Our customers run parcel and distribution hubs, and they can't find people to load loose cartons into containers all day. I want us to build a mobile truck loading robot: a self-driving conveyor that goes into the container, takes cartons from the telescopic conveyor behind it and sets them down in rows. The heaviest carton is 22.7 kg, a typical one is 480 x 340 x 230 mm, and we need about 1,000 an hour. It should let cartons off anywhere from 150 mm above the floor to 2.2 m, right up to both side walls of a container 2,340 mm wide. The delivery end should also draw back at least 1 m while the wheels stand still.

The door opening is 2,340 x 2,280 mm, dock plates slope up to 10%, and I want it under 1,500 kg and doing at least 0.5 m/s. The feed conveyor hands over at about 1.5 m. Its head has a towing eye, 32 mm bore and up to 30 mm thick, needs up to 1 kN to pull along, and may rise and fall 75 mm in all. There's 400 V three-phase, 16 A, at that head. I don't want a cord on the floor, and the robot must drive from door to door unplugged.

People walk in and out of these containers, so it must stop by itself for them, and anyone beside it must be able to stop it. If it dies deep inside, we need a way to pull it out. Docks are dusty and unheated, and cartons come in wet. We'd build 20 a year. It's a premium machine: uptime matters more than price, but a customer's own fitter should be able to buy the wearing parts. Processes and suppliers are up to you.

**Design reasoning**

**Getting sideways in a box 2.34 m wide**

A thousand cartons an hour is one every 3.6 s, each about 340 mm beside the last. A base with two driven wheels and castors would have to back off and steer for each one. A slewing turret could swing the boom instead, but it needs a large bearing under the whole boom moment and puts a sideways kink in the carton path. I choose four driven roller wheels, 380 mm across with rollers at 45°, so the base shifts sideways and turns on the spot. Over its scanners it is 1,420 mm wide, which leaves 920 mm to shift in.

Rolling at 4%, a 10% slope and the 1 kN tow ask 0.53 + 1.32 + 1.0 = 2.85 kN at about 1,350 kg with a carton. At 190 mm radius that is 135 N m a wheel. A 1 kW servo on a 100:1 planetary gearbox is rated here at 260 N m, and 30 rpm gives 0.6 m/s. Four wheels on a stiff frame would lift one at a dock plate's edge, so the rear axle rocks 1.75° each way on a 35 mm pin.

**Reaching floor and roof**

A telescoping mast would need nested sections and a belt store for every millimetre of stroke. I keep the mast at one length and slide the whole boom 1,200 mm between two side pods. The price is that its tail moves too, so the feed conveyor is hitched to that tail.

The mast pivots 1,420 mm up and is 3,140 mm long to the wrist. From -25° to +17° the wrist goes from 211 to 2,462 mm. A pitching tip, 955 mm to its nose roller, does the rest. With the tip 9° down at the bottom, the belt at the nose is 103 mm above the floor, with 28 mm left under the yaw cylinder. At the top, with the tip level, it is at 2,504 mm.

I estimate 110 kg for the mast at 1.4 m and 27 kg for wrist and tip at 3.4 m. With one carton at the nose and one near the root the pivot sees about 1.5 + 0.9 + 0.9 + 0.2 = 3.5 kN m.

A cylinder straight under the mast loses. Its eye, 900 mm out, travels 645 mm, yet at the bottom only 556 mm lie between it and the carriage. So a horizontal 2.5 ton ball-screw cylinder pushes a bell crank, which lifts the mast by a link. Its stroke is 254 mm and its effective lever at the mast 312 mm or more: 24.5 kN x 0.312 m = 7.6 kN m. The motor's brake holds 6.4 N m at 1.5 mm a turn, or 8.3 kN m at the pivot. A gas spring takes part of the dead weight, but the brake doesn't rely on it.

With the boom out, the rear carriage blocks are pulled upward by about 0.8 kN each, so plain rollers on a track would lift. Size 25 profile rails hold both ways. Rack, 40 mm pinion and a 400 W servo give 1.45 kN. The tow takes 1 kN of that, and accelerating 410 kg at 0.5 m/s² takes 0.2 kN. A 10% slope adds 0.4 kN, which is over the rating for a few seconds but within the 4.3 kN peak.

The batteries sit low in the pods. By my estimates the centre of mass lies 0.54 m behind the front axle with the boom out and a carton at the nose. Each front wheel then carries about 5 kN on the slope, against 6 kN for a roller.

**Three belts and two crossings**

The mast belt runs at 0.86 m/s, so cartons follow 3.1 m apart and at most two lie on the mast. At +17° and friction of 0.3 they ask 45.4 x 9.81 x 0.58 = 258 N; the drive gives 16 N m / 0.04 m = 400 N.

Behind the mast a bridge leads to the feed conveyor. It hinges on the axis of its own front roller, so the gap between the belts stays 36 mm at every pitch and a fixed bar can fill it. A strut from the pylon props the bridge. Its tail then rises and falls 56 mm over the full pitch range, with the belt at 1,494 to 1,550 mm.

The tip is 33 mm thick at the nose: a 30 mm roller and a 1.5 mm belt. A carton just leaving it asks 22.7 x 9.81 x 0.97 = 216 N m at the wrist, and the tip's own weight about 80 more. At the wrist the truss is only 84 mm deep, too little for a 100 mm gearbox, so the drive sits 1,067 mm back, where the depth is 135 mm. A toothed belt on 48 and 64 teeth carries 296 / 0.0815 = 3.6 kN; with 2.3 kN of preload its tight strand has 4.1, rated at 7.5, and the drive gives 340 N m. A small ball-screw cylinder yaws the tip 20° each way on a crossed roller bearing 15 mm high. A stainless ramp lifts cartons from the mast's head roller onto the tip.

**Making twenty a year**

This volume pays for patterns and forming moulds, not for steel dies.

- Frame, axles and carriage are S355 tube and laser-cut plate, welded. Rail pads, bearing seats and wheel pilots are machined after welding, because welding moves them.
- Mast and bridge sides are 10 mm 6061 plate, laser-cut. The mast is spliced from a root plate and a truss a side, with dowel holes reamed through both pieces at assembly.
- The eight wheel discs are sand-cast A356 in two hands, 160 a year. Roller seats are cored, then milled.
- Covers and hoods are vacuum-formed ABS with 3° draft and large radii.
- Gearboxes, servos, cylinders, bearings, return rollers and belts are bought, mostly in standard sizes, so a fitter can replace them. The four large belt rollers are turned in the shop, on standard bearings.

**Power, cables and people**

Mains enters by an inlet under the hitch and runs along the bridge and down the pylon. Thirteen cables share the energy chain: 124 mm of diameters and 30 mm of gaps in 164 mm. The wheel motors and the lift can ask 4 x 1 + 2 = 6 kW, or 125 A at 48 V, more than the 100 A charger gives, so four 12 V, 150 Ah batteries carry the peaks and the drives between doors.

Two scanners, two 3D safety cameras and four corner stop buttons take the torque off all eleven drives and open two contactors. For recovery, a key releases the wheel brakes from one battery pair, and an M16 eye at the rear takes the pull, which I estimate at 2.5 kN.

**Assembly and service**

Frame and axle come first, then wheel modules, carriage and lift. The mast is built on a bench, hoisted in and pinned, and the gas spring is charged in place. Pods and electrics, bridge, cables and covers follow. A cover comes off by two screws, a 25 mm lift and a pull outward. The bridge belt's take-up screws are reached through the skirts.

**Check against the brief**

- 22.7 kg carton: met by the drives at the nose without the side pusher, 296 of 340 N m at the wrist; with the pusher's weight, to be checked.
- 1,000 an hour: the belts allow it, but the two-second warning before any axis starts leaves 1.6 of 3.6 s. It must become one warning a row, if the risk assessment allows; then base shifts, set-down and the push to the wall are to be tested.
- 150 mm to 2.2 m: met, 103 to 2,504 mm with the boom out. A floor-row carton still drops off a 103 mm step.
- Up to both walls: missed for a carton laid straight. The base is wider than the boom, so it must turn 7 to 10° toward the wall while the tip yaws back. The yoke's pulley, 308 mm from the boom's middle, then keeps a centred carton about 125 mm off the near wall; the tip's rail screws, 271 mm out, keep it about 100 mm off the far one. With the tip left pointing at the wall the carton gets there, but skewed; whether the wall squares it is to be tested. Before release the tip needs a side pusher that shoves the set-down carton against either wall: 125 mm, plus the carton's play between the rails and the wrist's clearance from the wall. It must stop with the other drives and be light enough for the 340 - 296 = 44 N m left at the wrist.
- Draw back 1 m: met, 1,200 mm.
- Door: met, 1,420 mm wide and about 1,670 high with the mast level.
- 10% slope and 0.5 m/s: met on drive torque and speed, 0.6 m/s; grip on wet plates is to be tested: slope and tow ask 2.32 x 1.41 / 13.2 = 0.25 of the 45° rollers. If there is less, they need a grippier tread.
- 1,500 kg: met on paper. My estimates for the parts add up to 1,325 kg, and the specification says the same. To be weighed.
- Feed conveyor: met for the eye, on a 30 mm pin, and for the 1 kN pull; for height only on a level floor, 56 of 75 mm. A 10% plate uses up the rest in 190 mm, so the strut must become adjustable.
- Supply: met, 5.5 kW from 400 V, with no cord on the floor. Unplugged driving has 7.2 kWh nominal; range is to be tested. Lidar and computer are fitted; the self-driving software has to be written and proved.
- Stopping for people: provided, to be tested, but the nose is 3.3 m ahead of the nearest button, so the mast needs buttons on both sides.
- Recovery: provided with the mast low, to be tested. Fully up, the wrist at 2,462 mm won't pass the door, and the key frees only the wheels; the lift needs a hand crank.
- Dust, cold and wet: filtered fans, sealed bearings and drip trays; to be tested.
- Parts a fitter can buy: met for most wearing parts; the roller wheels' rollers are a specialist item, so we must stock them and sell them singly.
- Uptime: not shown; the lives of belts, rollers and ball screws have to be worked out.
- Price: not costed.

Two more weak spots remain. The tip is held only by its motor's brake, through the toothed belt, so a broken belt drops it. Before release the yoke needs a spring-closed toothed catch of its own that holds the loaded tip without the belt, tested with the belt cut. It costs weight, and width on the far side, where it may reach no further out than the pulley's 308 mm, or cartons end up further from that wall than the pusher's 125 mm. The model doesn't have this catch or the side pusher yet. And a carton may stick at the wrist with the mast fully up, a slippery belt, the carton hard against one rail and 15° of yaw or more. The motion controller must therefore keep yaw below 15° at the top until it is tested; that limit is still to be set. At -25° a carton also needs friction of 0.47 not to slide, hence the grip-top belt; wet cartons must prove it.

design.py (build123d, millimetres) builds the pieces and their assembly, and ends with product, the parts list, where each made piece names the folder of its shop programs. Its other words: bodies: what moves as one, the first standing still; joins: how the copies of a body hold; joints: a tree, each at 0 in the pose drawn; stops: copies that meet at the end of a range; loops: pins that close a linkage; couples: gears, screws, belts and cables; rolls: how it runs on the floor; cables: drawn only; order: each copy with the way it comes from, and how far; show: about six seconds of the product at work; along: threaded on before the wire is fixed; carries: the load of its use; yearly: how many are made in a year; spec: the ratings, loads, sizes and flows of such a product; drives: what moves each axis; tools: tool points with their payload; tolerances: datums, sizes and fits that matter, by piece. Part 1 of 6:

FILE: design.py
"""Mobile truck loading conveyor robot: a base on four roller wheels, a retracting carriage, a pitching mast, a bridge behind it and a tip that pitches and yaws."""
import math
from contextlib import contextmanager
from functools import cache, partial

from build123d import *

# Threads to ISO 261, clearance holes to ISO 273
PITCH = {3: 0.5, 4: 0.7, 5: 0.8, 6: 1, 8: 1.25, 10: 1.5, 12: 1.75, 16: 2}
CORE = {3: 2.5, 4: 3.3, 5: 4.2, 6: 5, 8: 6.8, 10: 8.5, 12: 10.2, 16: 14}
CLEAR = {3: 3.4, 4: 4.5, 5: 5.5, 6: 6.6, 8: 9, 10: 11, 12: 13.5, 16: 17.5}


def turn(point, degrees):
    a = math.radians(degrees)
    return point[0] * math.cos(a) - point[1] * math.sin(a), point[0] * math.sin(a) + point[1] * math.cos(a)


def plus(a, b):
    return tuple(u + v for u, v in zip(a, b))


def around(centre, points):
    return [plus(centre, p) for p in points]


def ring(across, count, start=0, centre=(0, 0)):
    return [plus(centre, turn((across / 2, 0), start + 360 * k / count)) for k in range(count)]


def grid(long, wide, centre=(0, 0)):
    return [plus(centre, (i * long / 2, j * wide / 2)) for i in (-1, 1) for j in (-1, 1)]


def bearing_of(a, b):
    return math.degrees(math.atan2(b[1] - a[1], b[0] - a[0]))


SIDES = (-1, 1)  # near, far
GRIP, CUP_GRIP = 0.02, 0.04  # by which a seat is smaller than a ball bearing (N7), and than a taper roller cup (P7)
EDGE_BREAK = 0.3  # on cut edges that a hand meets

# Wheels; along their axis, 0 is the middle plane and + points outward
AXLE_X, WHEEL_R, WHEEL_Y = 900, 190, 532
ROLLERS, ROLLER_R, ROLLER_END_R, ROLLER_HALF, SLEEVE_HALF, BOLT_HALF, ROLLER_ANGLE = 12, 27, 22, 60, 64, 84, 45
ROLLER_CIRCLE, ROLLER_BOLT_HOLE = WHEEL_R - ROLLER_R, 10.2
SEAT_W, SEAT_STOCK, SEAT_OUT, HUB_DOWEL, HUB_DOWEL_HOLE = 20, 2, 24, (62, 0), 8.02  # the rollers' milled seats, and the dowel that clocks a disc
DISC_R, DISC_IN, DISC_OUT, RECESS_R, WEB_IN, WEB_OUT, HUB_PILOT = 184, 36, 68, 130, 44, 54, 70
HUB_BOLTS, HUB_BORE, HUB_PAD_R, CAP_T, DISC_PARTING = ring(124, 8, 22.5), 45, 84, 8, 49
CONE_BACK, CUP_GAP, TAPER_WIDE, HOUSING_NOSE, HOUSING_END = -76, 32.5, 19.75, -66, -165
MODULE_OUT, MODULE_IN, AXLE_END = -78, -90, -105
MODULE_SIZE, MODULE_BOLTS, HOUSING_BOLTS, GEARBOX_BOLTS = (250, 170), grid(210, 110), ring(112, 6, 30), ring(112, 4)
AXLE_BOX, HAND_HOLE_Y, HAND_HOLE, AXLE_PILOT = 160, 85, 100, 130.2
HUB_KEY, DRIVE_KEY = (14, 9, 56, 0, 17), (8, 7, 63, -200, 11)  # DIN 6885: wide, high, long, middle, keyway's floor from the axis
HUB_KEYWAY, SMALL_KEYWAY = (14, 26.3), (5, 10.3)  # in bores of 45 and 16: wide, floor from the axis

# Frame
BEAM_Y, BEAM_LOW, BEAM_TOP, BEAM_HALF, BEAM_W = 310, 280, 400, 1167, 60
CROSS_X, CROSS_HALF, DECK, BELLY_T, BUMPER_X, BUMPER_LOW, BUMPER_HALF = 560, 575, 160, 6, 1125, 140, 390
SPAN, PLATE = 86, 10  # half the gap between hangers, and between the pylon's cheeks; their thickness
PIN, BUSH_OD, BUSH_FLANGE, SLEEVE_OD, END_PLAY = 35, 39, 2, 50, 0.6
PIVOT_SLEEVE, PIVOT_PIN = SPAN - BUSH_FLANGE - END_PLAY, SPAN + PLATE + END_PLAY  # half lengths; the pin's between its circlips
ROCK = round(math.degrees(math.atan((BEAM_LOW - WHEEL_R - AXLE_BOX / 2) / (BEAM_Y + BEAM_W / 2 - 12))), 2)
POST, POST_END_X, POST_TOP = 40, 1115, {"Front post": 900, "Middle post": 1240, "Rear post": 1260}
BEAM_WALL, CROSS_WALL, BUMPER_WALL, POST_WALL, AXLE_WALL = 6, 5, 4, 5, 6
BATTERY, BATTERY_AT, BATTERY_BOLTS = (483, 170, 240), (252, 485), (-505, 0, 505)
LIDAR_AT, LIDAR_BOLTS, SKID_T = (-1198, 170), [(0, -46), (0, 46)], 8
TOW_Y, TOW_BOSS, TOW_FLANGE, FRAME_PLAY = 300, 30, 4, 2  # the towing eye's boss; the play, each way, of slots that meet the frame

# Pods
WALL_Y, WALL_T, WALL_LOW, RIM_GAP, SEAL_LOW = 340, 4, 295, 5, 790
COVER_DEEP, COVER_WALL, COVER_EDGE, COVER_DRAFT, COVER_LOW = 260, 4.15, 45, 3, 145
COVER_LINE = [(-1190, -100), (1160, -100), (1207, 1320, 70), (-675, 1320, 1400), (-1168, 1056, 270)]
ARCH_IN, ARCH_OUT, ARCH_TOP, ARCH_R = 645, 1140, 412, 30
VENT_X, VENT_W, VENT_FROM, VENT_TO = [-365 + 35 * k for k in range(12)], 10, 45, 200
HOOD_Z, HOOD_AT, HOOD_SIZE, HOOD_LIP, HOOD_EDGE, HOOD_WALL, HOOD_HOLES, OUTLET_D = (560, 760, 960), 135, (150, 198, 55), 16, 12, 2.9, (-42, 0, 42), 25
STUDS, STUD_NECK, STUD_HEAD, HOOK_T, HOOK_DROP, COVER_LIFT = [(-260, 1278), (900, 1278)], 6, 36, 3, 29, 25
COVER_INSIDE, COVER_FOOT_BOLT, COVER_FOOT_T = WALL_Y + COVER_DEEP - COVER_WALL, 30, 4
COVER_FOOT_AT = (620, COVER_INSIDE - COVER_FOOT_BOLT)  # its screw
TRAY_AT, TRAY_HALF, TRAY_LIP, TRAY_SIDE, TRAY_FALL, TRAY_T, TRAY_OUT = (-172, 1244.5), 222, 6, 12, 3, 1.5, 570
TRAY_BOLTS = around(TRAY_AT, [(-190, 26.5), (190, 26.5)])
POST_HOLES, BEAM_HOLES, BEAM_HOLE_Z = (520, 830, 1190), (-700, -300, 300, 700), 345
FENDER_TOP, FENDER_W, FENDER_T, FENDER_OUT, FENDER_BOLTS = 408, 192, 4, 610, (-50, 50)
TUB_T, TUB_OUT, TUB_END, TUB_WALL_BOLTS, TUB_ROOF_BOLTS, TUB_GROMMET = 2, 593, 1168, [(380, 220), (450, 220)], [(-70, 520), (70, 520)], (1070, 430)
TUB_X, TUB_TOP = CROSS_X + BEAM_W / 2, FENDER_TOP + TUB_T
GUIDE_FROM, GUIDE_TO, GUIDE_W, GUIDE_H, GUIDE_T, GUIDE_BOLTS = 30, 1175, 30, 100, 3, (80, CROSS_X, POST_END_X)
SCANNER_AT, SCANNER_BOLTS, SCANNER_FOOT, SCANNER_T, SCANNER_LIFT = (1198, -657), (300, 350), 398, 8, 20
SCANNER_FEET, SCANNER_DOWELS, FRONT_SCANNER_AT = [(-30, 0), (30, 0)], (314, 336), (-1255, 657)
CORNER_X, CORNER_TOP, CORNER_R, CORNER_GAP, CORNER_BOLTS, CORNER_T = ARCH_OUT, 553, 5, 2, (455, 500), 4  # the near cover's fixed corner behind the scanner
ANTENNA_AT, ANTENNA_T, ANTENNA_COLLAR = (-690, -500, 1204), 4, (1248, 1276)
FAN_AT, FAN_BOLTS, FAN_DEEP, GUARD_T, FILTER_T, FILTER_BOLTS = (780, 650), grid(105, 105), 38, 3, 12, grid(136, 136)
STOP_Z, BUTTON_HOLE = {-1: 830, 1: 1205}, 22.3  # on the covers' front and rear faces
LAMP_Z, CAMERA_Z, CAMERA_SIZE, CAMERA_WINDOW = {-1: 590, 1: 495}, 710, (70, 80, 62), 50  # likewise
CAMERA_BOLTS, CAMERA_POST_BOLTS, CAMERA_PLATE_T = grid(50, 60), (CAMERA_Z - 30, CAMERA_Z + 30), 6
CONTROL_AT, CONTROL_Y, CONTROL_T, CONTROL_SIZE, CONTROL_WINDOW, CONTROL_BOLTS = (945, 965), 588, 3, (290, 250), (226, 186), grid(266, 226)  # on the far side
ISOLATORS, ISOLATOR_BOLTS, CONTROL_EARTH_AT = {"Battery isolator": (-68, 42), "Isolator": (68, 42)}, grid(48, 48), (0, -115)
RESET_AT, NETWORK_AT, SOUNDER_AT, RELEASE_AT, PENDANT_AT = (0, 66), (0, 14), (-68, -40), (0, -40), (68, -40)
REAR_HIGH, REAR_T, REAR_FLANGE, REAR_BOLTS = 480, 2, 32, [(-20, 250), (-20, 450)]
HATCH_AT, HATCH_SIZE, HATCH_T, HATCH_BOLTS = (-82, 1118), (215, 200), 2, grid(195, 180)
PANEL_HALF, PANEL_LOW, PANEL_TOP, PANEL_T, EARTH_AT, WALL_EARTH_AT = 580, 450, 1205, 5, (520, 760), (680, 795)
BOARD_SIZE, BOARD_T, BOARD_HOLES, BOARD_LIFT, POD_BOARD_AT = (100, 70), 1.6, grid(90, 60), 10, (400, 600)

# Electrical units: (wide, high, deep), and where they sit on the panels
UNIT = {"Breaker": (72, 90, 75), "Mains filter": (60, 190, 80), "Charger": (180, 300, 110), "Main fuse": (50, 120, 45), "Contactor": (70, 110, 75),
        "Converter": (63, 125, 115), "Computer": (230, 150, 80), "Motion controller": (130, 110, 75), "Safety controller": (90, 110, 115), "Inclinometer": (50, 50, 25),
        "Servo drive": (60, 170, 130), "Lift drive": (90, 170, 150), "Bus terminal": (120, 60, 50), "Brake resistor": (60, 200, 35), "Battery monitor": (50, 90, 45), "Circuit protector": (90, 110, 100),
        "Brake release": (70, 90, 60)}
POWER_PANEL = {"Battery monitor": [(260, 600)], "Circuit protector": [(-160, 1030)], "Mains filter": [(350, 1030)], "Charger": [(170, 980)], "Main fuse": [(130, 600)], "Contactor": [(20, 600), (-90, 600)],
               "Converter": [(-50, 1030)], "Computer": [(-380, 1030)], "Motion controller": [(-420, 620)], "Safety controller": [(-240, 620)], "Inclinometer": [(-380, 780)]}
DRIVE_PANEL = {"Servo drive": [(-450 + 80 * k, 680) for k in range(10)], "Lift drive": [(370, 680)], "Bus terminal": [(470, 1000)], "Brake resistor": [(280, 1030)], "Breaker": [(140, 1050)], "Brake release": [(-60, 1050)]}

# Retraction
TRAVEL, RAIL_Y, RAIL_FROM, RAIL_LONG, RAIL_PITCH, RAIL_H, BLOCK_H, BLOCK_BOLTS = 1200, 300, -945, 2080, 60, 22, 36, grid(45, 57)
PAD_FROM, PAD_TO, PAD_IN, PAD_OUT, PAD_TOP = -980, 1155, 248, 328, 415
RAIL_W, RIB_W, RIB_H, FOOT_SEAT, FOOT_SEAT_Y = 23, 22.5, 3, 1, 263
FOOT_X, FOOT_W, FOOT_HALF, FOOT_T, BUFFER_Z = (-880, -145), 140, 337, 20, 461
MODULE, PINION_TEETH, PINION_BORE, BACKLASH, PINION_Y = 2, 20, 16, 0.15, -222
RACK_SIZE, RACK_TEETH, RACK_BEFORE, RACK_BOLT_Y, RACK_BOLT_PITCH = 24, 207, 8, -255, 150
CHAIN_Y, CHAIN_W, CHAIN_H, CHAIN_LONG, CHAIN_FIXED_X, CHAIN_MOVING_X = 40, 180, 35, 1140, 320, FOOT_X[1] - 40
FOOT_LOW = PAD_TOP + BLOCK_H - FOOT_SEAT
FOOT_TOP = FOOT_LOW + FOOT_T
RAIL_HOLES = [RAIL_FROM + 20 + RAIL_PITCH * k for k in range(RAIL_LONG // RAIL_PITCH + 1)]
RACK_FROM = FOOT_X[1] - RACK_BEFORE * math.pi * MODULE
RACK_HOLES = [round(RACK_FROM) + 50 + RACK_BOLT_PITCH * k for k in range(9)]
CHAIN_BOLTS = [(0, CHAIN_Y - CHAIN_W / 2 - 10), (0, CHAIN_Y + CHAIN_W / 2 + 10)]

# Pylon and lift, as (x, z)
PIVOT, MAST_ANGLE, MAST_RANGE = (-390, 1420), 5, (-25, 17)
PYLON_AT, PYLON_LEAN, PYLON_W, WEB_GAP, WEB_LONG, WEB_T = (-580, 645), 10, 120, 76, 660, 8
PIVOT_TUBE, PIVOT_HALF, ENCODER_WIDE, PIVOT_BORE, PIVOT_BEARING, PIVOT_BEARING_W = 100, 180, 21, 70, 80, 18  # 6208
PIVOT_SEATS = {-1: PIVOT_BEARING_W + 1, 1: PIVOT_BEARING_W}  # deep, near and far
WEB_WINDOW, WINDOW_HALF, WINDOW_R, HUB_UP, SENSOR_HUB_BOLTS = 190, 60, 25, 540, [(-52, 0), (52, 0)]
LEVER_AT, LEVER_ARM, CRANK_ARM, CRANK_ANGLE, LEVER_T, LINK_LONG, LINK_W = (-880, 750), 560, 220, 85, 25, 650, 60
SPRING_FOOT, CYLINDER_FOOT, BACK_T, BACK_HIGH, BACK_BOLTS, CHEEK_BAR = (-815, 870), (-150, 550), 20, 146, (-55, -20, 20, 55), (30, 25)
CLEVIS_PIN, CLEVIS_GAP, CLEVIS_EAR, BRACKET_HIGH, BRACKET_BOLTS = 19.05, 31.75, 15.9, 47.6, grid(97, 97)  # 2.5 ton cylinder fittings

# Conveyors: mast and bridge lie between side plates 10 thick
INNER, OUTER, BELT_W, BELT_T, DRUM_R, DRUM_HALF, IDLER_R, BED_T = 215, 225, 380, 2, 38, 205, 20, 2
BAR_W, BAR_H, BAR_BOLTS, BAR_DROP, BED_BOLT_Y, RAIL_T, CLAMP_T = 40, 25, (-11, 11), 16, 208, 3, 6
BOSS_D, BOSS_SPIGOT, BOSS_T, BOSS_BOLTS, SHAFT_SEAT = 76, 50, 8, ring(63, 4, 45), 25
PULLEY_Y, PULLEY_W, TOOTH_PITCH, BIG_TEETH, SMALL_TEETH, TIMING_T, JOCKEY_R = 243, 34, 5, 76, 44, 2.5, 22
CROWN, CROWN_RUN, JACK_HIGH, JACK_LONG = 0.3, 100, 5, 40
JOCKEY_SLOT, JOCKEY_TRAVEL, T_NUT = 16.2, 12, 25  # for a T-nut DIN 508 M12 x 16
TAKE_UP_BOLTS, TAKE_UP_TRAVEL, JACK_BOLTS, JACK_AT, SNUB_AT = [(0, -18), (0, 18)], 24, [(0, -14), (0, 14)], (-55, 0), (-57, 42)  # from the take-up roller
SADDLE_SPAN, SADDLE_DEEP, SADDLE_BOLTS, SADDLE_Y = 104, 21, (-61, 61), 120
SMALL_PILOT, SMALL_GEARBOX_BOLTS, WRIST_PILOT, WRIST_GEARBOX_BOLTS = 48, ring(62, 4, 45), 66, ring(84, 4, 45)

# Mast, as (x, z) from its pivot; the front is -x
WRIST, TAIL, HINGE, DECK_Z, JOINT_X = (-3140, 130), (30, 130), (146, 124), 168, -1105
LIFT_EYE, SPRING_EYE, YOKE_BOLTS, YOKE_DOWELS = (-900, -15), (-330, -15), ring(84, 6), ring(84, 3, 30)
DOWEL_SLOT_W, DOWEL_SLOT_LONG, DOWEL_SLOT_DEEP = 8.02, 11, 16  # radial, in the yoke pulley's back: three centre it on its dowels and take its torque
MAST_BARS = [-2960 + 457 * k for k in range(7)]
MAST_MOTOR, MAST_JOCKEY, MAST_TAKE_UP = (-484, 80), (-120, 115), (-108, 55)
WRIST_MOTOR, WRIST_JOCKEYS, MAST_IDLER = (-2073, 89), [(-2184, 108), (-3012, 134)], (-2230, 58)
WRIST_BELT_Y, WRIST_PULLEY_W, WRIST_PITCH, WRIST_TEETH, YOKE_TEETH, WRIST_JOCKEY_R, GEARBOX_RING = 248, 54, 8, 48, 64, 40, 136
IDLER_BAR = 40  # square, from truss to truss behind each wrist jockey
SLIDE_T, SLIDE_LOW, SLIDE_TRAVEL, SLIDE_BLOCK_BOLTS = 16, -44, 8, [(-14, 0), (14, 0)]  # under the rear jockey
SLIDE_BLOCK_AT = plus(WRIST_JOCKEYS[0], (0, SLIDE_LOW - SLIDE_TRAVEL - SLIDE_T / 2))
PLUG_HOLES, PLUG_HOLE = [(-600, 108), (-425, 108)], 30
TRUSS_LOW, TRUSS_NOSE_LOW, CHORD, DIAGONAL = -14, 84, 24, 22
TRUSS_NODES = [(-1230, -1410, -1610, -1790, -1960), (-2270, -2390, -2500, -2600, -2700, -2790, -2870)]  # top and bottom in turn
SPLICE_BOLTS, SPLICE_DOWELS = ([(x, z) for x in row for z in (22, 112)] for row in ((-90, -30, 30, 90), (-60, 60)))
MAST_BED, MAST_RAIL, RAIL_LOW, RAIL_TOP = (-3095, -15), (-2985, -90), 142, 197
MAST_BOARD_AT, LID_BOLTS = (-2070, 95), [(-68, 0), (68, 0)]

# The bridge hinges about the axis of its front roller, so that the gap between the belts stays the same at every pitch; as (x, z) from that axis
ARM_Y, ARM_BOLTS, GAUGE_BOLTS, EYE_BOLTS = 230, [(-57, -84), (-58, -28)], [(12, 48), (12, 78)], [(-33, 2), (-33, 26)]
HINGE_PIN, HINGE_SEAT, SPIGOT, ARM_END = 25, 28, 14, ARM_Y + PLATE + 0.5
CROSSING_DROP, CROSSING_BOLTS, CROSSING_SECTION = 2, (-10, -23), [(30, 0), (-30, 0), (-30, -3), (-10, -30), (10, -30), (30, -3)]  # the bar in that gap

# Bridge, as (x, z) from a point under its front end
BRIDGE_ANGLE, BRIDGE_FRONT, BRIDGE_REAR, BRIDGE_DECK = 3, (60, 82), (1500, 82), 120
BRIDGE_BARS, BRIDGE_MOTOR, BRIDGE_JOCKEY, BRIDGE_TAKE_UP, BRIDGE_BED = (145, 527, 910, 1290), (1066, -22), (1190, 30), (760, 36), (105, 1455)
SKIRT_Y, SKIRT_T, SKIRT_BOLTS, SKIRT_BLOCK_Z, KEY_HOLE = 287, 3, [(x, -12) for x in (620, 850, 1400)], 78, 8
SKIRT_HOLES, BACKING_T, BACKING_BOLTS = [(670, 75), (1360, 60)], 4, [(980, -45), (1070, 30), (1125, 20), (1130, 65), (1140, -25), (1175, 20)]
HITCH_FROM, HITCH_TO, HITCH_X, HITCH_LOW, HITCH_T, HITCH_BOLTS = 1300, 1380, 1530, -88, 8, [(1318, 0), (1362, 0)]
HITCH_PIN, HITCH_HIGH, HITCH_CAP_T = 30, 44, 8  # for a towing eye of 32 bore, up to 30 thick
INLET_AT, INLET_SIZE, INLET_BOLTS, HITCH_EARTH_AT = (1340, 138), (96, 76, 76), grid(56, 92), (1340, 50)  # under the hitch plate, as (x, y)
STRUT_EYE, STRUT_ON_PYLON, STRUT_W, STRUT_T, STRUT_SLEEVE, STRUT_EYE_R = (380, -14), (130, 270), 40, 12, 30, 35

# Wrist and tip, as (x, z) from the wrist
TIP_ANGLE, WRIST_RANGE, YAW_RANGE, YAW_X = -4, 25, 20, -150
CHEEK_Y, CHEEK_T, YOKE_TOP, YOKE_T, YOKE_EDGE_BOLTS, YOKE_EDGE_DOWELS = 228, 20, -55, 15, (-210, -170, -130, -90), (-190, -110)
WRIST_BEARING, WRIST_BEARING_W = 62, 17  # 6305
SLEW_IN, SLEW_OUT, SLEW_H, SHIM_T = ring(65, 8, 22.5), ring(105, 8, 22.5), 15, 2
TIP_INNER, TIP_T, TIP_BELT_W, TIP_DECK, TIP_DRUM, TIP_DRUM_R, NOSE, NOSE_R = 186, 6, 348, 40, (-150, 10), 30, (-955, 25), 15
FLOOR_T, FLOOR_BOLTS, TIE_X, TIE_BOLTS, TIE_W = 12, (-165, -215, -265, -335), -540, (-15, 20, 55), 90
TIP_BARS, TIP_BAR_BOLTS, TIP_BAR_W, TIP_BAR_H, TIP_BED, TIP_BED_T = (-300, -590, -905), (-9, 9), 32, 14, (-928, -186), 4
TIP_BELT_T, TRACK_W, TRACK_H, TIP_BED_Y, TIP_BED_HALF, TIP_BED_BOLTS = 1.5, 5, 3, 90, 86, (-72, 72)  # the belt's K5 guide runs between two beds
NOSE_AXLE, NOSE_FLATS, NOSE_TRAVEL, NOSE_SCREW_Y = 15, 10, 10, 180.5
TIP_LANE, TIP_MOUTH, TIP_RAIL_X, TIP_RAIL_Z = 198, 260, (-735, -560, -330, -205), (20, 72)
TRANSFER_AT, TRANSFER_SLOPE, TRANSFER_LONG, TRANSFER_WING, TRANSFER_HALF, TRANSFER_T = (-36, 26), 9, 93, 22, 165, 3
TRANSFER_WEB, TRANSFER_WEB_Y, TRANSFER_WEB_T, TRANSFER_BOLTS = (-78, -52), 80, 8, (-72, -58)
YAW_ARM, YAW_EYE_T, YAW_BLOCK_BOLTS, SEAT_WASHER, RANGER_BOLTS = -130, 17.6, [(-14, 0), (14, 0)], 1.6, [(-292, -12), (-268, -12)]
MOTOR_AXLE, MOTOR_FLATS, TILT_AT, TILT_BOLTS, YOKE_SADDLE = 20, 16, (20, -26), [(0, -22), (0, 22)], 82
NOSE_SENSOR_AT, NOSE_SENSOR_BOLTS, TIP_EYE_AT, TIP_EYE_BOLTS = (10, 90), [(0, -28), (0, 28)], (-712, 56), [(14, -6), (14, 6)]  # under the tie, and on the far rail
FLOOR_LOW = YOKE_TOP + SLEW_H + SHIM_T
CARTON, CARTON_X, CARTON_FEED = (480, 340, 230), (-2830, -215), 1000

# Places that follow from the sizes
on_mast = lambda point: plus(PIVOT, turn(point, -MAST_ANGLE))
on_pylon = lambda *point: plus(PYLON_AT, turn(point, -PYLON_LEAN))
LINK_TOP, SPRING_TOP, HINGE_AT = on_mast(LIFT_EYE), on_mast(SPRING_EYE), on_mast(HINGE)
REAR_LEAN = 90 - bearing_of(*COVER_LINE[1:3])
REAR_FOOT = (COVER_LINE[1][0] + (BEAM_LOW - COVER_LINE[1][1]) * math.tan(math.radians(REAR_LEAN)), BEAM_LOW)
REAR_SCREWS = [plus(REAR_FOOT, turn(p, -REAR_LEAN)) for p in REAR_BOLTS]
BRIDGE_AT = plus(HINGE_AT, turn(BRIDGE_FRONT, 180 - BRIDGE_ANGLE))
CROSSING_SLOPE = -bearing_of(TAIL, HINGE)
CROSSING_AT = plus(TAIL, turn((math.dist(TAIL, HINGE) / 2, DRUM_R + BELT_T - CROSSING_DROP), -CROSSING_SLOPE))
CROSSING_SCREWS = [plus(CROSSING_AT, turn((0, z), -CROSSING_SLOPE)) for z in CROSSING_BOLTS]
STRUT_FOOT, STRUT_TOP = on_pylon(*STRUT_ON_PYLON), plus(BRIDGE_AT, turn(STRUT_EYE, -BRIDGE_ANGLE))
STRUT_LONG = round(math.dist(STRUT_FOOT, STRUT_TOP), 2)


def lever_angle(mast):
    """The direction of the lever's long arm with the mast so many degrees above level."""
    top = plus(PIVOT, turn(LIFT_EYE, -mast))
    far = math.dist(top, LEVER_AT)
    return bearing_of(LEVER_AT, top) + math.degrees(math.acos((far ** 2 + LEVER_ARM ** 2 - LINK_LONG ** 2) / (2 * far * LEVER_ARM)))


crank_pin = lambda mast: plus(LEVER_AT, turn((CRANK_ARM, 0), lever_angle(mast) + CRANK_ANGLE))
LINK_FOOT, CRANK_PIN = plus(LEVER_AT, turn((LEVER_ARM, 0), lever_angle(MAST_ANGLE))), crank_pin(MAST_ANGLE)
CYLINDER_LONG, SPRING_LONG, YAW_LONG = math.dist(CRANK_PIN, CYLINDER_FOOT), math.dist(SPRING_TOP, SPRING_FOOT), YAW_X - TIE_X
pulley_r = lambda teeth, pitch: round(teeth * pitch / (2 * math.pi) - {5: 0.57, 8: 0.69}[pitch], 2)  # over the teeth, HTD 5M and 8M

# Materials and finishes
S355, C45, CRMO, ALU, SHEET_ALU, STAINLESS = "structural steel S355", "steel C45", "alloy steel 42CrMo4", "aluminium 6061-T6", "aluminium 5052-H32", "stainless steel 304"
BLUE, DARK, PALE, WHITE, WARM, ZINC = "#1747a3 paint", "#3a3c40 paint", "#b9bbc0 paint", "#eceef4 paint", "#aaa69d paint", "zinc steel"
STEEL, GROUND, BLACK = "steel", "ground steel", "black plastic"

# ---------------------------------------------------------------- features
PIECES, MAKERS = {}, {}
BASE, TOP = (Align.CENTER, Align.CENTER, Align.MIN), (Align.CENTER, Align.CENTER, Align.MAX)
X, Y, Z = Vector(1, 0, 0), Vector(0, 1, 0), Vector(0, 0, 1)


def listed(name, entry):
    def register(make):
        PIECES[name], MAKERS[name] = entry, cache(make)
        return MAKERS[name]
    return register


def made(name, material, finish):
    return listed(name, {"folder": name.lower().replace(" ", "_").replace("-", "_"), "material": material, "finish": finish})


def bought(name, sold_as, material, finish, grams, **more):
    return listed(name, {"bought": sold_as, "material": material, "finish": finish, "grams": grams, **more})


def facing(point, way):
    return Location(Plane(origin=point, z_dir=way))


def level(points, z, way=1):
    """Places at height z that look up, or down."""
    return [facing((*p, z), way * Z) for p in points]


def outline(corners):
    """A polygon through (x, y) or (x, y, corner radius)."""
    with BuildSketch() as shape:
        Polygon(*[c[:2] for c in corners], align=None)
        for corner in corners:
            if len(corner) > 2:
                fillet(shape.vertices().sort_by_distance((*corner[:2], 0))[0], corner[2])
    return shape.sketch


def oblong(x0, x1, y0, y1, r=3):
    return outline([(x0, y0, r), (x1, y0, r), (x1, y1, r), (x0, y1, r)])


def plate(shape, thick):
    extrude(shape, amount=thick, dir=Z)


def block(x0, x1, y0, y1, z0, z1, mode=Mode.ADD):
    with Locations((x0, y0, z0)):
        Box(x1 - x0, y1 - y0, z1 - z0, align=Align.MIN, mode=mode)


def window(shape, deep=60):
    extrude(shape, amount=deep, both=True, mode=Mode.SUBTRACT)


def slots(points, long, wide, angle=0):
    with BuildSketch() as shape:
        with Locations(*points):
            SlotOverall(long, wide, rotation=angle)
    return shape.sketch


def through(d, points):
    """Holes along z; one of a thread's diameter is tapped."""
    with Locations(*points):
        Hole(d / 2)


def drilled(d, places, deep):
    with Locations(*places):
        Cylinder(d / 2, deep, align=TOP, mode=Mode.SUBTRACT)


def tapped(d, places, deep):
    drilled(d, places, deep)
    drilled(CORE[d], places, deep + 3 * PITCH[d])


def keyway(wide, high, long, at, floor):
    """A shaft's keyway to DIN 6885, open toward +x."""
    extrude(Plane.YZ.offset(floor) * slots([(0, at)], long, wide, 90), amount=high, dir=X, mode=Mode.SUBTRACT)


def hub_keyway(wide, to):
    Box(to, wide, 400, align=(Align.MIN, Align.CENTER, Align.CENTER), mode=Mode.SUBTRACT)


def tube(wide, high, wall, low, top):
    """A length of hollow section along z."""
    with BuildSketch(Plane.XY.offset(low)) as section:
        RectangleRounded(wide, high, 2 * wall)
        RectangleRounded(wide - 2 * wall, high - 2 * wall, wall, mode=Mode.SUBTRACT)
    extrude(section.sketch, amount=top - low)


def turned(start, outside, inside=0, edge=0.5):
    """Revolves steps of (diameter, up to z) about z; inside is one bore or such steps. Outer corners are chamfered."""
    def line(steps):
        starts = [start] + [z for _, z in steps]
        return [p for (d, z), z0 in zip(steps, starts) for p in (Vector(d / 2, z0), Vector(d / 2, z))]
    corners = line(outside) + line(inside if isinstance(inside, list) else [(inside, outside[-1][1])])[::-1]
    points = []
    for before, here, after in zip(corners[-1:] + corners, corners, corners[1:] + corners[:1]):
        back, on = before - here, after - here
        proud = on.cross(back).Z > 0 and here.X > 0 and min(back.length, on.length) > 2.1 * edge > 0
        points += [here + back.normalized() * edge, here + on.normalized() * edge] if proud else [here]
    revolve(Plane.XZ * outline([(p.X, p.Y) for p in points]), Axis.Z)


def bent(line, thick):
    """The section of a sheet that lies to the left of line, with an inner radius of 1.5 thicknesses."""
    points = [Vector(p) for p in line]
    left = [Z.cross((b - a).normalized()) for a, b in zip(points, points[1:])]
    pairs = list(zip(left[:1] + left, left + left[-1:]))
    other = [p + (a + b) * (thick / (1 + a.dot(b))) for p, (a, b) in zip(points, pairs)]
    turns = [a.cross(b).Z for a, b in pairs]
    rounded = lambda row, side: [(p.X, p.Y, thick * (2.5 if side * t > 0 else 1.5)) if abs(t) > 0.01 else (p.X, p.Y) for p, t in zip(row, turns)]
    return outline(rounded(points, 1) + rounded(other, -1)[::-1])


def break_cut_edges(sheet, thick, size):
    """Chamfers the cut edges of a sheet on both its faces; a size of 0 leaves them as the laser does."""
    across = lambda edge: edge.geom_type == GeomType.LINE and abs(edge.length - thick) < 0.001
    if size:
        chamfer([edge for face in sheet.faces() if any(map(across, face.edges())) for edge in face.edges() if not across(edge)], size)


def belt_line(wheels, thick):
    """The side view of a belt round (x, y, radius) counter-clockwise; a negative radius is an idler on its back."""
    def loop(grow):
        round_ = [(Vector(x, y), (r if r > 0 else r - thick) + grow) for x, y, r in wheels]
        leaves = [bearing_of(tuple(a), tuple(b)) - math.degrees(math.acos((p - q) / (b - a).length)) for (a, p), (b, q) in zip(round_, round_[1:] + round_[:1])]
        edges, at = [], lambda k, angle: round_[k][0] + Vector(turn((round_[k][1], 0), angle))
        for k, out in enumerate(leaves):
            into = leaves[k - 1]
            wrap = (out - into) % 360 if wheels[k][2] > 0 else -((into - out) % 360)
            edges += [Edge.make_three_point_arc(at(k, into), at(k, into + wrap / 2), at(k, out)), Edge.make_line(at(k, out), at((k + 1) % len(wheels), out))]
        return Wire(edges)
    return Face(loop(thick), [loop(0)])


# ---------------------------------------------------------------- frame: MIG-welded and then drilled from one datum but for bumpers and skid
@made("Side beam", S355, BLUE)
def make_side_beam():
    with BuildPart() as beam:
        tube(BEAM_W, BEAM_TOP - BEAM_LOW, BEAM_WALL, -BEAM_HALF, BEAM_HALF)
        along = [*BEAM_HOLES, *(s * AXLE_X + x for s in SIDES for x in FENDER_BOLTS)]
        drilled(6, [facing((BEAM_W / 2, BEAM_HOLE_Z - (BEAM_TOP + BEAM_LOW) / 2, z), X) for z in along], 8)
    return beam.part


@made("Cross member", S355, DARK)
def make_cross_member():
    with BuildPart() as member:
        tube(BEAM_W, BEAM_LOW - DECK, CROSS_WALL, -CROSS_HALF, CROSS_HALF)
        drilled(6, [facing((BEAM_W / 2, z - (DECK + BEAM_LOW) / 2, s * y), X) for y, z in TUB_WALL_BOLTS for s in SIDES], CROSS_WALL + 1)
    return member.part


@made("Bumper", S355, PALE)
def make_bumper():
    with BuildPart() as bumper:
        tube(BEAM_W, BEAM_LOW - BUMPER_LOW, BUMPER_WALL, -BUMPER_HALF, BUMPER_HALF)
    return bumper.part


@made("Rear bumper", S355, PALE)
def make_rear_bumper():
    with BuildPart() as bumper:
        add(make_bumper())
        drilled(TOW_BOSS, [facing((BEAM_W / 2, 0, TOW_Y), X)], BEAM_W)
    return bumper.part


@made("Towing boss", S355, PALE)
def make_towing_boss():
    """Welded through both walls of the rear bumper."""
    with BuildPart() as boss:
        turned(-BEAM_W - 4, [(TOW_BOSS - 0.3, 0), (40, TOW_FLANGE)], edge=1)
        tapped(16, level([(0, 0)], TOW_FLANGE), 32)
    return boss.part


@made("Belly plate", S355, DARK)
def make_belly_plate():
    with BuildPart() as belly:
        plate(oblong(-CROSS_X - 40, CROSS_X + 40, -CROSS_HALF - 8, CROSS_HALF + 8, 15), BELLY_T)
        through(CLEAR[8], [(x, s * BATTERY_AT[1]) for x in BATTERY_BOLTS for s in SIDES])
        through(6, [plus(p, (CHAIN_FIXED_X, 0)) for p in CHAIN_BOLTS])
    return belly.part


@made("Skid plate", S355, WHITE)
def make_skid_plate():
    """Its ear on the far side carries the front scanner, below the sweep of the lever."""
    (x, y), front, rear, half = FRONT_SCANNER_AT, -1240, -1100, 570
    with BuildPart() as skid:
        plate(outline([(front, -half, 20), (rear, -half, 20), (rear, half, 20), (x + 65, y + 55, 30), (x - 55, y + 55, 30), (x - 55, y - 55, 30), (front, half - 40, 30)]), SKID_T)
        through(5, around(LIDAR_AT, LIDAR_BOLTS))
        through(CLEAR[5], around(FRONT_SCANNER_AT, SCANNER_FEET))
    return skid.part


@made("Hanger", S355, DARK)
def make_hanger(edge=EDGE_BREAK):
    inside, top, dip = BEAM_Y - BEAM_W / 2, BEAM_TOP - 12 - WHEEL_R, BEAM_LOW - WHEEL_R
    half = [(120, -70, 30), (inside + 45, 40, 20), (inside + 45, dip), (inside, dip), (inside, top), (255, top, 10), (185, dip, 30)]
    with BuildPart() as hanger:
        plate(outline(half + [(-c[0], *c[1:]) for c in half[::-1]]), PLATE)
        break_cut_edges(hanger, PLATE, edge)
        through(PIN, [(0, 0)])
    return hanger.part


@made("Axle box", S355, DARK)
def make_axle_box():
    """A hand hole lies over each motor's plug, and a drain under it."""
    with BuildPart() as box:
        tube(AXLE_BOX, AXLE_BOX, AXLE_WALL, -WHEEL_Y - AXLE_END, WHEEL_Y + AXLE_END)
        drilled(SLEEVE_OD, [facing((AXLE_BOX / 2, 0, 0), X)], AXLE_BOX)
        for d, way in ((HAND_HOLE, 1), (14, -1)):
            drilled(d, [facing((0, way * AXLE_BOX / 2, s * HAND_HOLE_Y), way * Y) for s in SIDES], 10)
    return box.part


@made("Axle end plate", S355, DARK)
def make_axle_end_plate():
    with BuildPart() as end:
        plate(oblong(-MODULE_SIZE[0] / 2, MODULE_SIZE[0] / 2, -MODULE_SIZE[1] / 2, MODULE_SIZE[1] / 2, 10), MODULE_IN - AXLE_END)
        through(AXLE_PILOT, [(0, 0)])
        through(12, MODULE_BOLTS)
    return end.part


def sleeve(half, bore=BUSH_OD):
    """Reamed for its bushes after welding."""
    mouth = BUSH_OD / 2 + 0.5
    end = [(SLEEVE_OD / 2, half - 0.5), (SLEEVE_OD / 2 - 0.5, half), (mouth, half), (bore / 2, half - mouth + bore / 2)]
    with BuildPart() as tube_:
        revolve(Plane.XZ * outline(end + [(r, -z) for r, z in end[::-1]]), Axis.Z)
    return tube_.part


@made("Pivot sleeve", S355, DARK)
def make_pivot_sleeve():
    return sleeve(PIVOT_SLEEVE)


def grooved_pin(d, half, groove, slot):
    """A pin for two circlips to DIN 471, whose inner faces lie half from its middle."""
    with BuildPart() as pin:
        turned(-half - slot - 4, [(d, -half - slot), (groove, -half), (d, half), (groove, half + slot), (d, half + slot + 4)])
    return pin.part


@made("Pivot pin", CRMO, GROUND)
def make_pivot_pin():
    return grooved_pin(PIN - 0.05, PIVOT_PIN, 33, 1.6)


def post(top, heights):
    with BuildPart() as post_:
        tube(POST, POST, POST_WALL, 0, top - BEAM_LOW)
        drilled(5, [facing((0, POST / 2, z - BEAM_LOW), Y) for z in heights], POST)
    return post_.part


@made("Middle post", S355, DARK)
def make_middle_post():
    with BuildPart() as post_:
        add(post(POST_TOP["Middle post"], POST_HOLES))
        drilled(4, [facing((POST / 2, 0, EARTH_AT[1] - BEAM_LOW), X)], POST_WALL + 1)
    return post_.part


@made("Rear post", S355, DARK)
def make_rear_post():
    with BuildPart() as post_:
        add(post(POST_TOP["Rear post"], SCANNER_BOLTS + CORNER_BOLTS + POST_HOLES))
        drilled(6, [facing((0, POST / 2, z - BEAM_LOW), Y) for z in SCANNER_DOWELS], POST)
    return post_.part


@made("Front post", S355, DARK)
def make_front_post():
    with BuildPart() as post_:
        add(post(POST_TOP["Front post"], POST_HOLES[:2]))
        drilled(5, [facing((POST / 2, 0, z - BEAM_LOW), X) for z in CAMERA_POST_BOLTS], POST_WALL + 1)
    return post_.part


PAD_Y = (PAD_IN + PAD_OUT) / 2
RIB_FROM = PAD_Y - RAIL_Y + RAIL_W / 2


def pad(holes, rib=0):
    """Its top is milled after welding, in one set-up with its fellow."""
    high = PAD_TOP - BEAM_TOP
    with BuildPart() as pad_:
        block(PAD_FROM, PAD_TO, PAD_IN - PAD_Y, PAD_OUT - PAD_Y, 0, high)
        if rib:
            block(PAD_FROM, PAD_TO, RIB_FROM, RIB_FROM + RIB_W, high, high + rib)
        through(6, holes)
    return pad_.part


@made("Rack pad", S355, BLUE)
def make_rack_pad():
    """The near rail is laid against its rib."""
    return pad([(x, PAD_Y - RAIL_Y) for x in RAIL_HOLES] + [(x, RACK_BOLT_Y + PAD_Y) for x in RACK_HOLES], RIB_H)


@made("Rail pad", S355, BLUE)
def make_rail_pad():
    return pad([(x, RAIL_Y - PAD_Y) for x in RAIL_HOLES])


@made("End stop", S355, BLUE)
def make_end_stop():
    with BuildPart() as stop:
        plate(outline([(-28, 0), (28, 0), (28, 88, 12), (-28, 88, 12)]), BEAM_HALF - PAD_TO)
        through(8, [(0, BUFFER_Z - BEAM_TOP)])
    return stop.part


@made("Battery cradle", S355, DARK)
def make_battery_cradle():
    long, wide = BATTERY[0] / 2 + 0.5, BATTERY[1] / 2 + 0.5
    with BuildPart() as cradle:
        plate(oblong(-BATTERY_BOLTS[-1] - 15, BATTERY_BOLTS[-1] + 15, -wide - 10, wide + 10, 8), BELLY_T)
        for side in SIDES:
            window(oblong(side * BATTERY_AT[0] - long, side * BATTERY_AT[0] + long, -wide, wide, 6))
        through(CLEAR[8], [(x, 0) for x in BATTERY_BOLTS])
    return cradle.part


@made("Battery clamp", S355, ZINC)
def make_battery_clamp():
    with BuildPart() as clamp:
        Box(2 * BATTERY_BOLTS[-1] + 30, 40, 8, align=BASE)
        through(CLEAR[8], [(x, 0) for x in BATTERY_BOLTS])
    return clamp.part


# ---------------------------------------------------------------- wheels
@made("Module plate", S355, DARK)
def make_module_plate():
    with BuildPart() as module:
        plate(oblong(-MODULE_SIZE[0] / 2, MODULE_SIZE[0] / 2, -MODULE_SIZE[1] / 2, MODULE_SIZE[1] / 2, 10), MODULE_OUT - MODULE_IN)
        through(92.3, [(0, 0)])
        through(CLEAR[8], HOUSING_BOLTS)
        through(CLEAR[12], MODULE_BOLTS)
    return module.part


CUP_OUT = CONE_BACK - TAPER_WIDE
CUP_IN = CUP_OUT - CUP_GAP
NUT_THREAD = {"end": -1, "d": 40, "pitch": 1.5, "start": CUP_IN - TAPER_WIDE - 11, "stop": CUP_IN - TAPER_WIDE + 2}


@made("Wheel housing", C45, "blackened steel")
def make_wheel_housing():
    """Seats for two 30208 cups, the seal and the gearbox's pilot."""
    with BuildPart() as housing:
        turned(HOUSING_END, [(130, MODULE_IN), (92, HOUSING_NOSE)], [(80 - CUP_GRIP, CUP_IN), (70, CUP_OUT), (80 - CUP_GRIP, HOUSING_NOSE)], 1)
        tapped(8, level(HOUSING_BOLTS, MODULE_IN), 16)
        tapped(8, level(GEARBOX_BOLTS, HOUSING_END, -1), 16)
    return housing.part


@made("Wheel shaft", CRMO, "steel")
def make_wheel_shaft():
    """M40 x 1.5 behind the inner cone."""
    with BuildPart() as shaft:
        turned(DRIVE_KEY[3] - 36, [(29.98, NUT_THREAD["start"]), (40, CONE_BACK), (55, -WEB_OUT), (HUB_BORE - 0.02, WEB_OUT - 2)], edge=1)
        keyway(*HUB_KEY)
        keyway(*DRIVE_KEY)
        tapped(12, level([(0, 0)], WEB_OUT - 2), 30)
    return shaft.part


@made("Wheel hub", ALU, "aluminium")
def make_wheel_hub():
    with BuildPart() as hub:
        turned(-WEB_OUT, [(HUB_PILOT - 0.05, -WEB_IN), (148, WEB_IN), (HUB_PILOT - 0.05, WEB_OUT - 0.3)], HUB_BORE, 1)
        hub_keyway(*HUB_KEYWAY)
        tapped(8, level(HUB_BOLTS, WEB_IN) + level(HUB_BOLTS, -WEB_IN, -1), 20)
        drilled(8, level([HUB_DOWEL], WEB_IN) + level([HUB_DOWEL], -WEB_IN, -1), 18)
    return hub.part


@made("Hub cap", ALU, "#d4d4da paint")
def make_hub_cap():
    with BuildPart() as cap:
        turned(WEB_OUT, [(156, WEB_OUT + CAP_T), (92, WEB_OUT + CAP_T + 3), (44, WEB_OUT + CAP_T + 6)], CLEAR[12], 1)
        through(CLEAR[8], HUB_BOLTS)
    return cap.part


def roller_place(k, hand):
    """The middle of roller k, z along its bolt."""
    return Rot(0, 0, 360 * k / ROLLERS) * Pos(ROLLER_CIRCLE, 0, 0) * Rot(-hand * ROLLER_ANGLE, 0, 0)


def notch(corners, start, lean, hand):
    """A notch through the rim with the section corners (along the rim, z); its inner end leans by lean a millimetre of height."""
    return Solid.make_loft([Wire.make_polygon([(x + slope * (z - DISC_IN), hand * y, z) for y, z in corners]) for x, slope in ((start, lean), (DISC_R + 10, 0))], True)


def disc_casting(hand, stock=0, cored=True):
    """The rim has a cored seat inside for each roller and one outside for its bolt; the hub's faces are left thicker by stock."""
    root = math.sqrt(2)
    seat, roof, ridge, head, flank, low, high = (SLEEVE_HALF - SEAT_STOCK) * root, 29 * root, 61, BOLT_HALF * root, 13 * root, DISC_IN - 2, DISC_OUT + 2
    pocket = notch([(seat - low, low), (seat - ridge, ridge), (ridge - roof, ridge), (low - roof, low)], ROLLER_CIRCLE - 30, 0.35, hand)
    recess = notch([(head - high, high), ((head + flank) / 2 - 1.5, (head - flank) / 2 + 1.5), ((head + flank) / 2 + 1.5, (head - flank) / 2 + 1.5), (flank + high, high)], ROLLER_CIRCLE - 11, -0.15, hand)
    pad_ = lambda z, way: [(0, z + way * stock), (HUB_PAD_R - 2, z + way * stock), (HUB_PAD_R, z)] if stock else [(0, z)]
    rim = [(RECESS_R - 12, WEB_IN, 6), (RECESS_R - 4, DISC_IN), (DISC_R - 0.5, DISC_IN), (DISC_R, DISC_PARTING), (DISC_R - 0.6, DISC_OUT), (RECESS_R + 3, DISC_OUT), (RECESS_R - 3, WEB_OUT, 5)]
    with BuildPart() as disc:
        revolve(Plane.XZ * outline(pad_(WEB_IN, -1) + rim + pad_(WEB_OUT, 1)[::-1]), Axis.Z)
        with PolarLocations(0, ROLLERS):
            add([recess, pocket] if cored else recess, mode=Mode.SUBTRACT)
    return disc.part


def wheel_disc(hand):
    """Each roller's seat is milled, and open to the rim."""
    seat = Plane.XY.offset(SLEEVE_HALF) * slots([(SEAT_OUT / 2, 0)], SEAT_W + SEAT_OUT, SEAT_W)
    with BuildPart() as disc:
        add(disc_casting(hand))
        extrude([roller_place(k, hand) * seat.face() for k in range(ROLLERS)], amount=-2 * SEAT_STOCK, mode=Mode.SUBTRACT)
        through(HUB_DOWEL_HOLE, [HUB_DOWEL])
        through(HUB_PILOT, [(0, 0)])
        through(CLEAR[8], HUB_BOLTS)
        drilled(ROLLER_BOLT_HOLE, [roller_place(k, hand) * Pos(0, 0, BOLT_HALF + 2) for k in range(ROLLERS)], BOLT_HALF - SLEEVE_HALF + 4)
    return disc.part


@made("Right disc", "aluminium A356", "#6b6b6e paint")
def make_right_disc():
    return wheel_disc(1)


@made("Left disc", "aluminium A356", "#6b6b6e paint")
def make_left_disc():
    return wheel_disc(-1)


# ---------------------------------------------------------------- pods: drawn in the side view, z outward from the wall
@cache
def cover_body(inset, below=0):
    """The pod's shape, inset under its skin; below carries its walls on past the rim."""
    with BuildPart() as body:
        grow = below * math.tan(math.radians(COVER_DRAFT)) - inset
        line = offset(outline(COVER_LINE), grow, kind=Kind.INTERSECTION) if grow else outline(COVER_LINE)
        extrude(Plane.XY.offset(-below) * line, amount=COVER_DEEP - inset + below, taper=COVER_DRAFT)
        fillet(body.edges().group_by(Axis.Z)[-1].filter_by(lambda e: e.center().Y > 0), COVER_EDGE - inset)
    return body.part


def end_place(end, z, side=-1):
    """On the cover's front (-1) or rear face (1), in the cover's coordinates; side 1 for the mirrored cover."""
    (x0, z0), (x1, z1, _) = COVER_LINE[1:3] if end > 0 else COVER_LINE[::4]
    up, draft = Vector(x1 - x0, z1 - z0).normalized(), math.radians(COVER_DRAFT)
    out = up.cross(Z) * end
    origin = Vector(x0, z0) + up * ((z - z0) / up.Y) - out * HOOD_AT * math.tan(draft) - Z * side * HOOD_AT
    normal = out * math.cos(draft) - Z * side * math.sin(draft)
    return Location(Plane(origin=origin, x_dir=up.cross(normal), z_dir=normal))


def end_holes(side):
    """(place, diameter) of the air outlets under the hoods, the camera's window, the stop buttons and the warning lamps, the rear one last."""
    outlets = [(end_place(1, z, side) * Pos(x, 70, 2), OUTLET_D) for z in HOOD_Z for x in HOOD_HOLES]
    fittings = [(-1, CAMERA_Z, CAMERA_WINDOW)] + [(end, z, BUTTON_HOLE) for heights in (STOP_Z, LAMP_Z) for end, z in heights.items()]
    return outlets + [(end_place(end, z, side) * Pos(0, 0, 2), d) for end, z, d in fittings]


def framed(size, grow=0, r=10):
    return oblong(-size[0] / 2 - grow, size[0] / 2 + grow, -size[1] / 2 - grow, size[1] / 2 + grow, r)


ANTENNA_HOLE, ANTENNA_HOLE_D = facing((ANTENNA_AT[0], COVER_LINE[2][1], -ANTENNA_AT[1] - WALL_Y), Y), 20


def arches():
    return [oblong(s * ARCH_IN, s * ARCH_OUT, 0, ARCH_TOP, ARCH_R) for s in SIDES]

@cache
def cover():
    with BuildPart() as shell:
        add(cover_body(0))
        add(cover_body(COVER_WALL), mode=Mode.SUBTRACT)
        split(bisect_by=Plane.XZ.offset(-COVER_LOW), keep=Keep.BOTTOM)
        for arch in arches():
            window(Plane.XY.offset(COVER_DEEP) * arch)
        window(Plane.XZ.offset(-COVER_LINE[2][1]) * slots([(x, (VENT_FROM + VENT_TO) / 2) for x in VENT_X], VENT_TO - VENT_FROM, VENT_W, 90))
        for place, d in end_holes(-1):
            drilled(d, [place], 10)
    return shell.part


@made("Near cover", "ABS V0", "#1747a3 plastic")
def make_near_cover():
    """Notched at its rear corner, so that it comes off past the scanner."""
    with BuildPart() as shell:
        add(cover())
        window(oblong(CORNER_X - CORNER_GAP, CORNER_X + 100, 0, CORNER_TOP + CORNER_GAP, CORNER_R), COVER_DEEP + 10)
        drilled(ANTENNA_HOLE_D, [ANTENNA_HOLE], 90)
    return shell.part


@made("Corner panel", "ABS V0", "#1747a3 plastic")
def make_corner_panel():
    """Fills the near cover's notch behind the scanner, and stays on the frame."""
    with BuildPart() as panel_:
        add(cover())
        block(CORNER_X, CORNER_X + 100, 0, CORNER_TOP, -10, COVER_DEEP + 10, Mode.INTERSECT)
    return panel_.part


CORNER_Z = sum(CORNER_BOLTS) / 2
CORNER_AT = (COVER_LINE[1][0] + (CORNER_Z - COVER_LINE[1][1]) * math.tan(math.radians(REAR_LEAN)) - (WALL_T + POST) * math.tan(math.radians(COVER_DRAFT)) - COVER_WALL - 0.05, CORNER_Z)


@made("Corner bracket", S355, ZINC)
def make_corner_bracket():
    """Screwed to the rear post, on z = 0, and bonded to the corner panel."""
    with BuildPart() as bracket:
        extrude(Plane.XZ * bent([(-72, 0), (0, 0), turn((0, 66), COVER_DRAFT)], CORNER_T), amount=45, both=True)
        drilled(CLEAR[5], level([turn((POST_END_X - CORNER_AT[0], z - CORNER_Z), REAR_LEAN) for z in CORNER_BOLTS], CORNER_T), CORNER_T)
    return bracket.part


@made("Far cover", "ABS V0", "#1747a3 plastic")
def make_far_cover():
    with BuildPart() as shell:
        add(mirror(cover(), Plane.XY, mode=Mode.PRIVATE))
        window(Pos(*CONTROL_AT, -COVER_DEEP) * framed(CONTROL_WINDOW))
    return shell.part


def hood_body(inset, past=0):
    """A wedge that is deepest at its open lower end; past carries it on beyond its rims."""
    wide, high, out = HOOD_SIZE
    lean, slope = math.tan(math.radians(COVER_DRAFT)), (out - HOOD_LIP) / high
    with BuildPart() as body:
        top = out - inset * math.hypot(1, slope)
        section = outline([(-past - (out + past) * lean * bool(past), -past), (high - inset + past * lean, -past), (high - inset - (top - slope * high) * lean, top - slope * (high - inset)), (-past, top + slope * past)])
        extrude(Plane.YZ * section, amount=wide, both=True)
        half = wide / 2 - inset
        extrude(Plane.XZ * outline([(-half - past * lean, -past), (half + past * lean, -past), (half - 2 * out * lean, 2 * out), (2 * out * lean - half, 2 * out)]), amount=2 * high, both=True, mode=Mode.INTERSECT)
        fillet(body.edges().filter_by(lambda e: e.center().Y > high / 4 and e.center().Z > 0.5 - past), HOOD_EDGE - inset)
    return body.part


@made("Hood", "ABS V0", "#1747a3 plastic")
def make_hood():
    with BuildPart() as hood:
        add(hood_body(0))
        add(hood_body(HOOD_WALL, 12), mode=Mode.SUBTRACT)
    return hood.part


# A cover stands on two feet and is hooked behind two studs; it comes off when the feet's screws are out and it is lifted. Hooks and feet are bonded
# with methacrylate, and both leave it free to grow along its length
@made("Cover stud", ALU, "aluminium")
def make_cover_stud():
    with BuildPart() as stud:
        turned(0, [(12, STUD_NECK), (STUD_HEAD, STUD_NECK + 4)], edge=1.5)
        through(6, [(0, 0)])
    return stud.part


@made("Cover hook", SHEET_ALU, "aluminium")
def make_cover_hook():
    """Its top, y = 0, lies on the drafted roof, and its leg hangs plumb."""
    with BuildPart() as hook:
        extrude(Plane.ZY * bent([(36, 0), (0, 0), turn((0, -HOOK_DROP), COVER_DRAFT)], HOOK_T), amount=60, both=True)
    return hook.part


@made("Cover foot", S355, ZINC)
def make_cover_foot():
    """Its sole is y = 0."""
    with BuildPart() as foot_:
        extrude(Plane.ZY * bent([(45, 0), (0, 0), (0, -70)], COVER_FOOT_T), amount=22, both=True)
        drilled(6, [facing((0, 0, COVER_FOOT_BOLT), Y)], COVER_FOOT_T)
    return foot_.part


@made("Drip tray", SHEET_ALU, "#38332f paint")
def make_drip_tray():
    """Catches what falls through the roof's slots, and falls toward its lip at z = 0, which reaches through the wall; its underside is y = 0."""
    fall = math.radians(TRAY_FALL)
    long, gap = (TRAY_OUT + TRAY_T - WALL_Y + TRAY_LIP) / math.cos(fall), 4 * TRAY_T
    back = lambda up: plus((long, 0), turn((0, -up), TRAY_FALL))
    z, y = back(TRAY_BOLTS[0][1] - TRAY_AT[1] - long * math.sin(fall))
    with BuildPart() as tray:
        plate(bent([(TRAY_HALF, -TRAY_SIDE), (TRAY_HALF, 0), (-TRAY_HALF, 0), (-TRAY_HALF, -TRAY_SIDE)], TRAY_T), long - gap)
        extrude(Plane.ZY * bent([back(24), (long, 0), (long - gap, 0)], TRAY_T), amount=TRAY_HALF - gap, both=True)
        drilled(CLEAR[6], [facing((x - TRAY_AT[0], y, z), (0, math.sin(fall), math.cos(fall))) for x, _ in TRAY_BOLTS], TRAY_T + 0.1)
    return tray.part


def pillar(out):
    long = out - WALL_Y - WALL_T
    with BuildPart() as rod:
        Cylinder(8, long, align=BASE)
        tapped(6, level([(0, 0)], 0, -1) + level([(0, 0)], long), 15)
    return rod.part


@made("Tray pillar", ALU, "aluminium")
def make_tray_pillar():
    return pillar(TRAY_OUT)


@made("Panel pillar", ALU, "aluminium")
def make_panel_pillar():
    return pillar(CONTROL_Y)


@made("Control panel", SHEET_ALU, PALE)
def make_control_panel():
    """Stays on the frame, behind the far cover's window."""
    with BuildPart() as sheet:
        plate(framed(CONTROL_SIZE), CONTROL_T)
        through(CLEAR[6], CONTROL_BOLTS)
        through(BUTTON_HOLE, [RESET_AT, NETWORK_AT, SOUNDER_AT, RELEASE_AT, PENDANT_AT])
        through(12.5, ISOLATORS.values())
        through(CLEAR[4], [p for at in ISOLATORS.values() for p in around(at, ISOLATOR_BOLTS)])
        through(4, [CONTROL_EARTH_AT])
    return sheet.part


CAMERA_OUT = HOOD_AT - WALL_T - POST / 2  # from the post's middle


@made("Camera plate", ALU, "aluminium")
def make_camera_plate():
    """On a front post's rear face; it holds a safety camera behind the cover's window."""
    with BuildPart() as sheet:
        plate(oblong(-16, CAMERA_OUT + CAMERA_SIZE[0] / 2, -42, 42, 6), CAMERA_PLATE_T)
        through(CLEAR[5], [(0, z - CAMERA_Z) for z in CAMERA_POST_BOLTS] + around((CAMERA_OUT, 0), CAMERA_BOLTS))
    return sheet.part


def frame_slots(size, points):
    window(slots(points, CLEAR[size] + 2 * FRAME_PLAY, CLEAR[size]))


WALL_POST_BOLTS = [(x, z) for x in (-POST_END_X, -CROSS_X, CROSS_X, POST_END_X) for z in POST_HOLES[:2]] + [(-CROSS_X, POST_HOLES[2])]
WALL_BEAM_BOLTS = [(x, BEAM_HOLE_Z) for x in BEAM_HOLES]


def grille(centre):
    for y in range(-48, 49, 12):
        window(slots([plus(centre, (0, y))], 2 * round(math.sqrt(56 ** 2 - y ** 2)), 7))


def wall_line(grow=0):
    return offset(outline(COVER_LINE), grow - COVER_WALL - RIM_GAP, kind=Kind.INTERSECTION, mode=Mode.PRIVATE)


def pod_wall():
    """Notched at the posts' feet, so that it is nowhere pinched between post and beam."""
    with BuildPart() as wall:
        plate(wall_line(), WALL_T)
        split(bisect_by=Plane.XZ.offset(-WALL_LOW), keep=Keep.BOTTOM)  # it ends on the beam's flat, clear of the cables that bend round the beam's corner
        for x in (-POST_END_X, -CROSS_X, CROSS_X, POST_END_X):
            window(oblong(x - POST / 2 - 5, x + POST / 2 + 5, 0, BEAM_TOP + 8, 5))
        through(CLEAR[6], STUDS + TRAY_BOLTS)
        frame_slots(6, WALL_BEAM_BOLTS + [(s * AXLE_X + x, BEAM_HOLE_Z) for s in SIDES for x in FENDER_BOLTS])
        frame_slots(5, WALL_POST_BOLTS + [(x, POST_HOLES[2]) for x in GUIDE_BOLTS])
        through(4, around(FAN_AT, FAN_BOLTS + FILTER_BOLTS) + around(HATCH_AT, HATCH_BOLTS) + REAR_SCREWS + [WALL_EARTH_AT])
        window(Pos(*HATCH_AT) * oblong(-85, 85, -78, 78, 15))
        window(Pos(*TRAY_AT) * oblong(-TRAY_HALF - 2, TRAY_HALF + 2, -1.5, TRAY_SIDE + 2.5, 2))
        grille(FAN_AT)
    return wall.part


@made("Near wall", SHEET_ALU, BLUE)
def make_near_wall():
    return pod_wall()
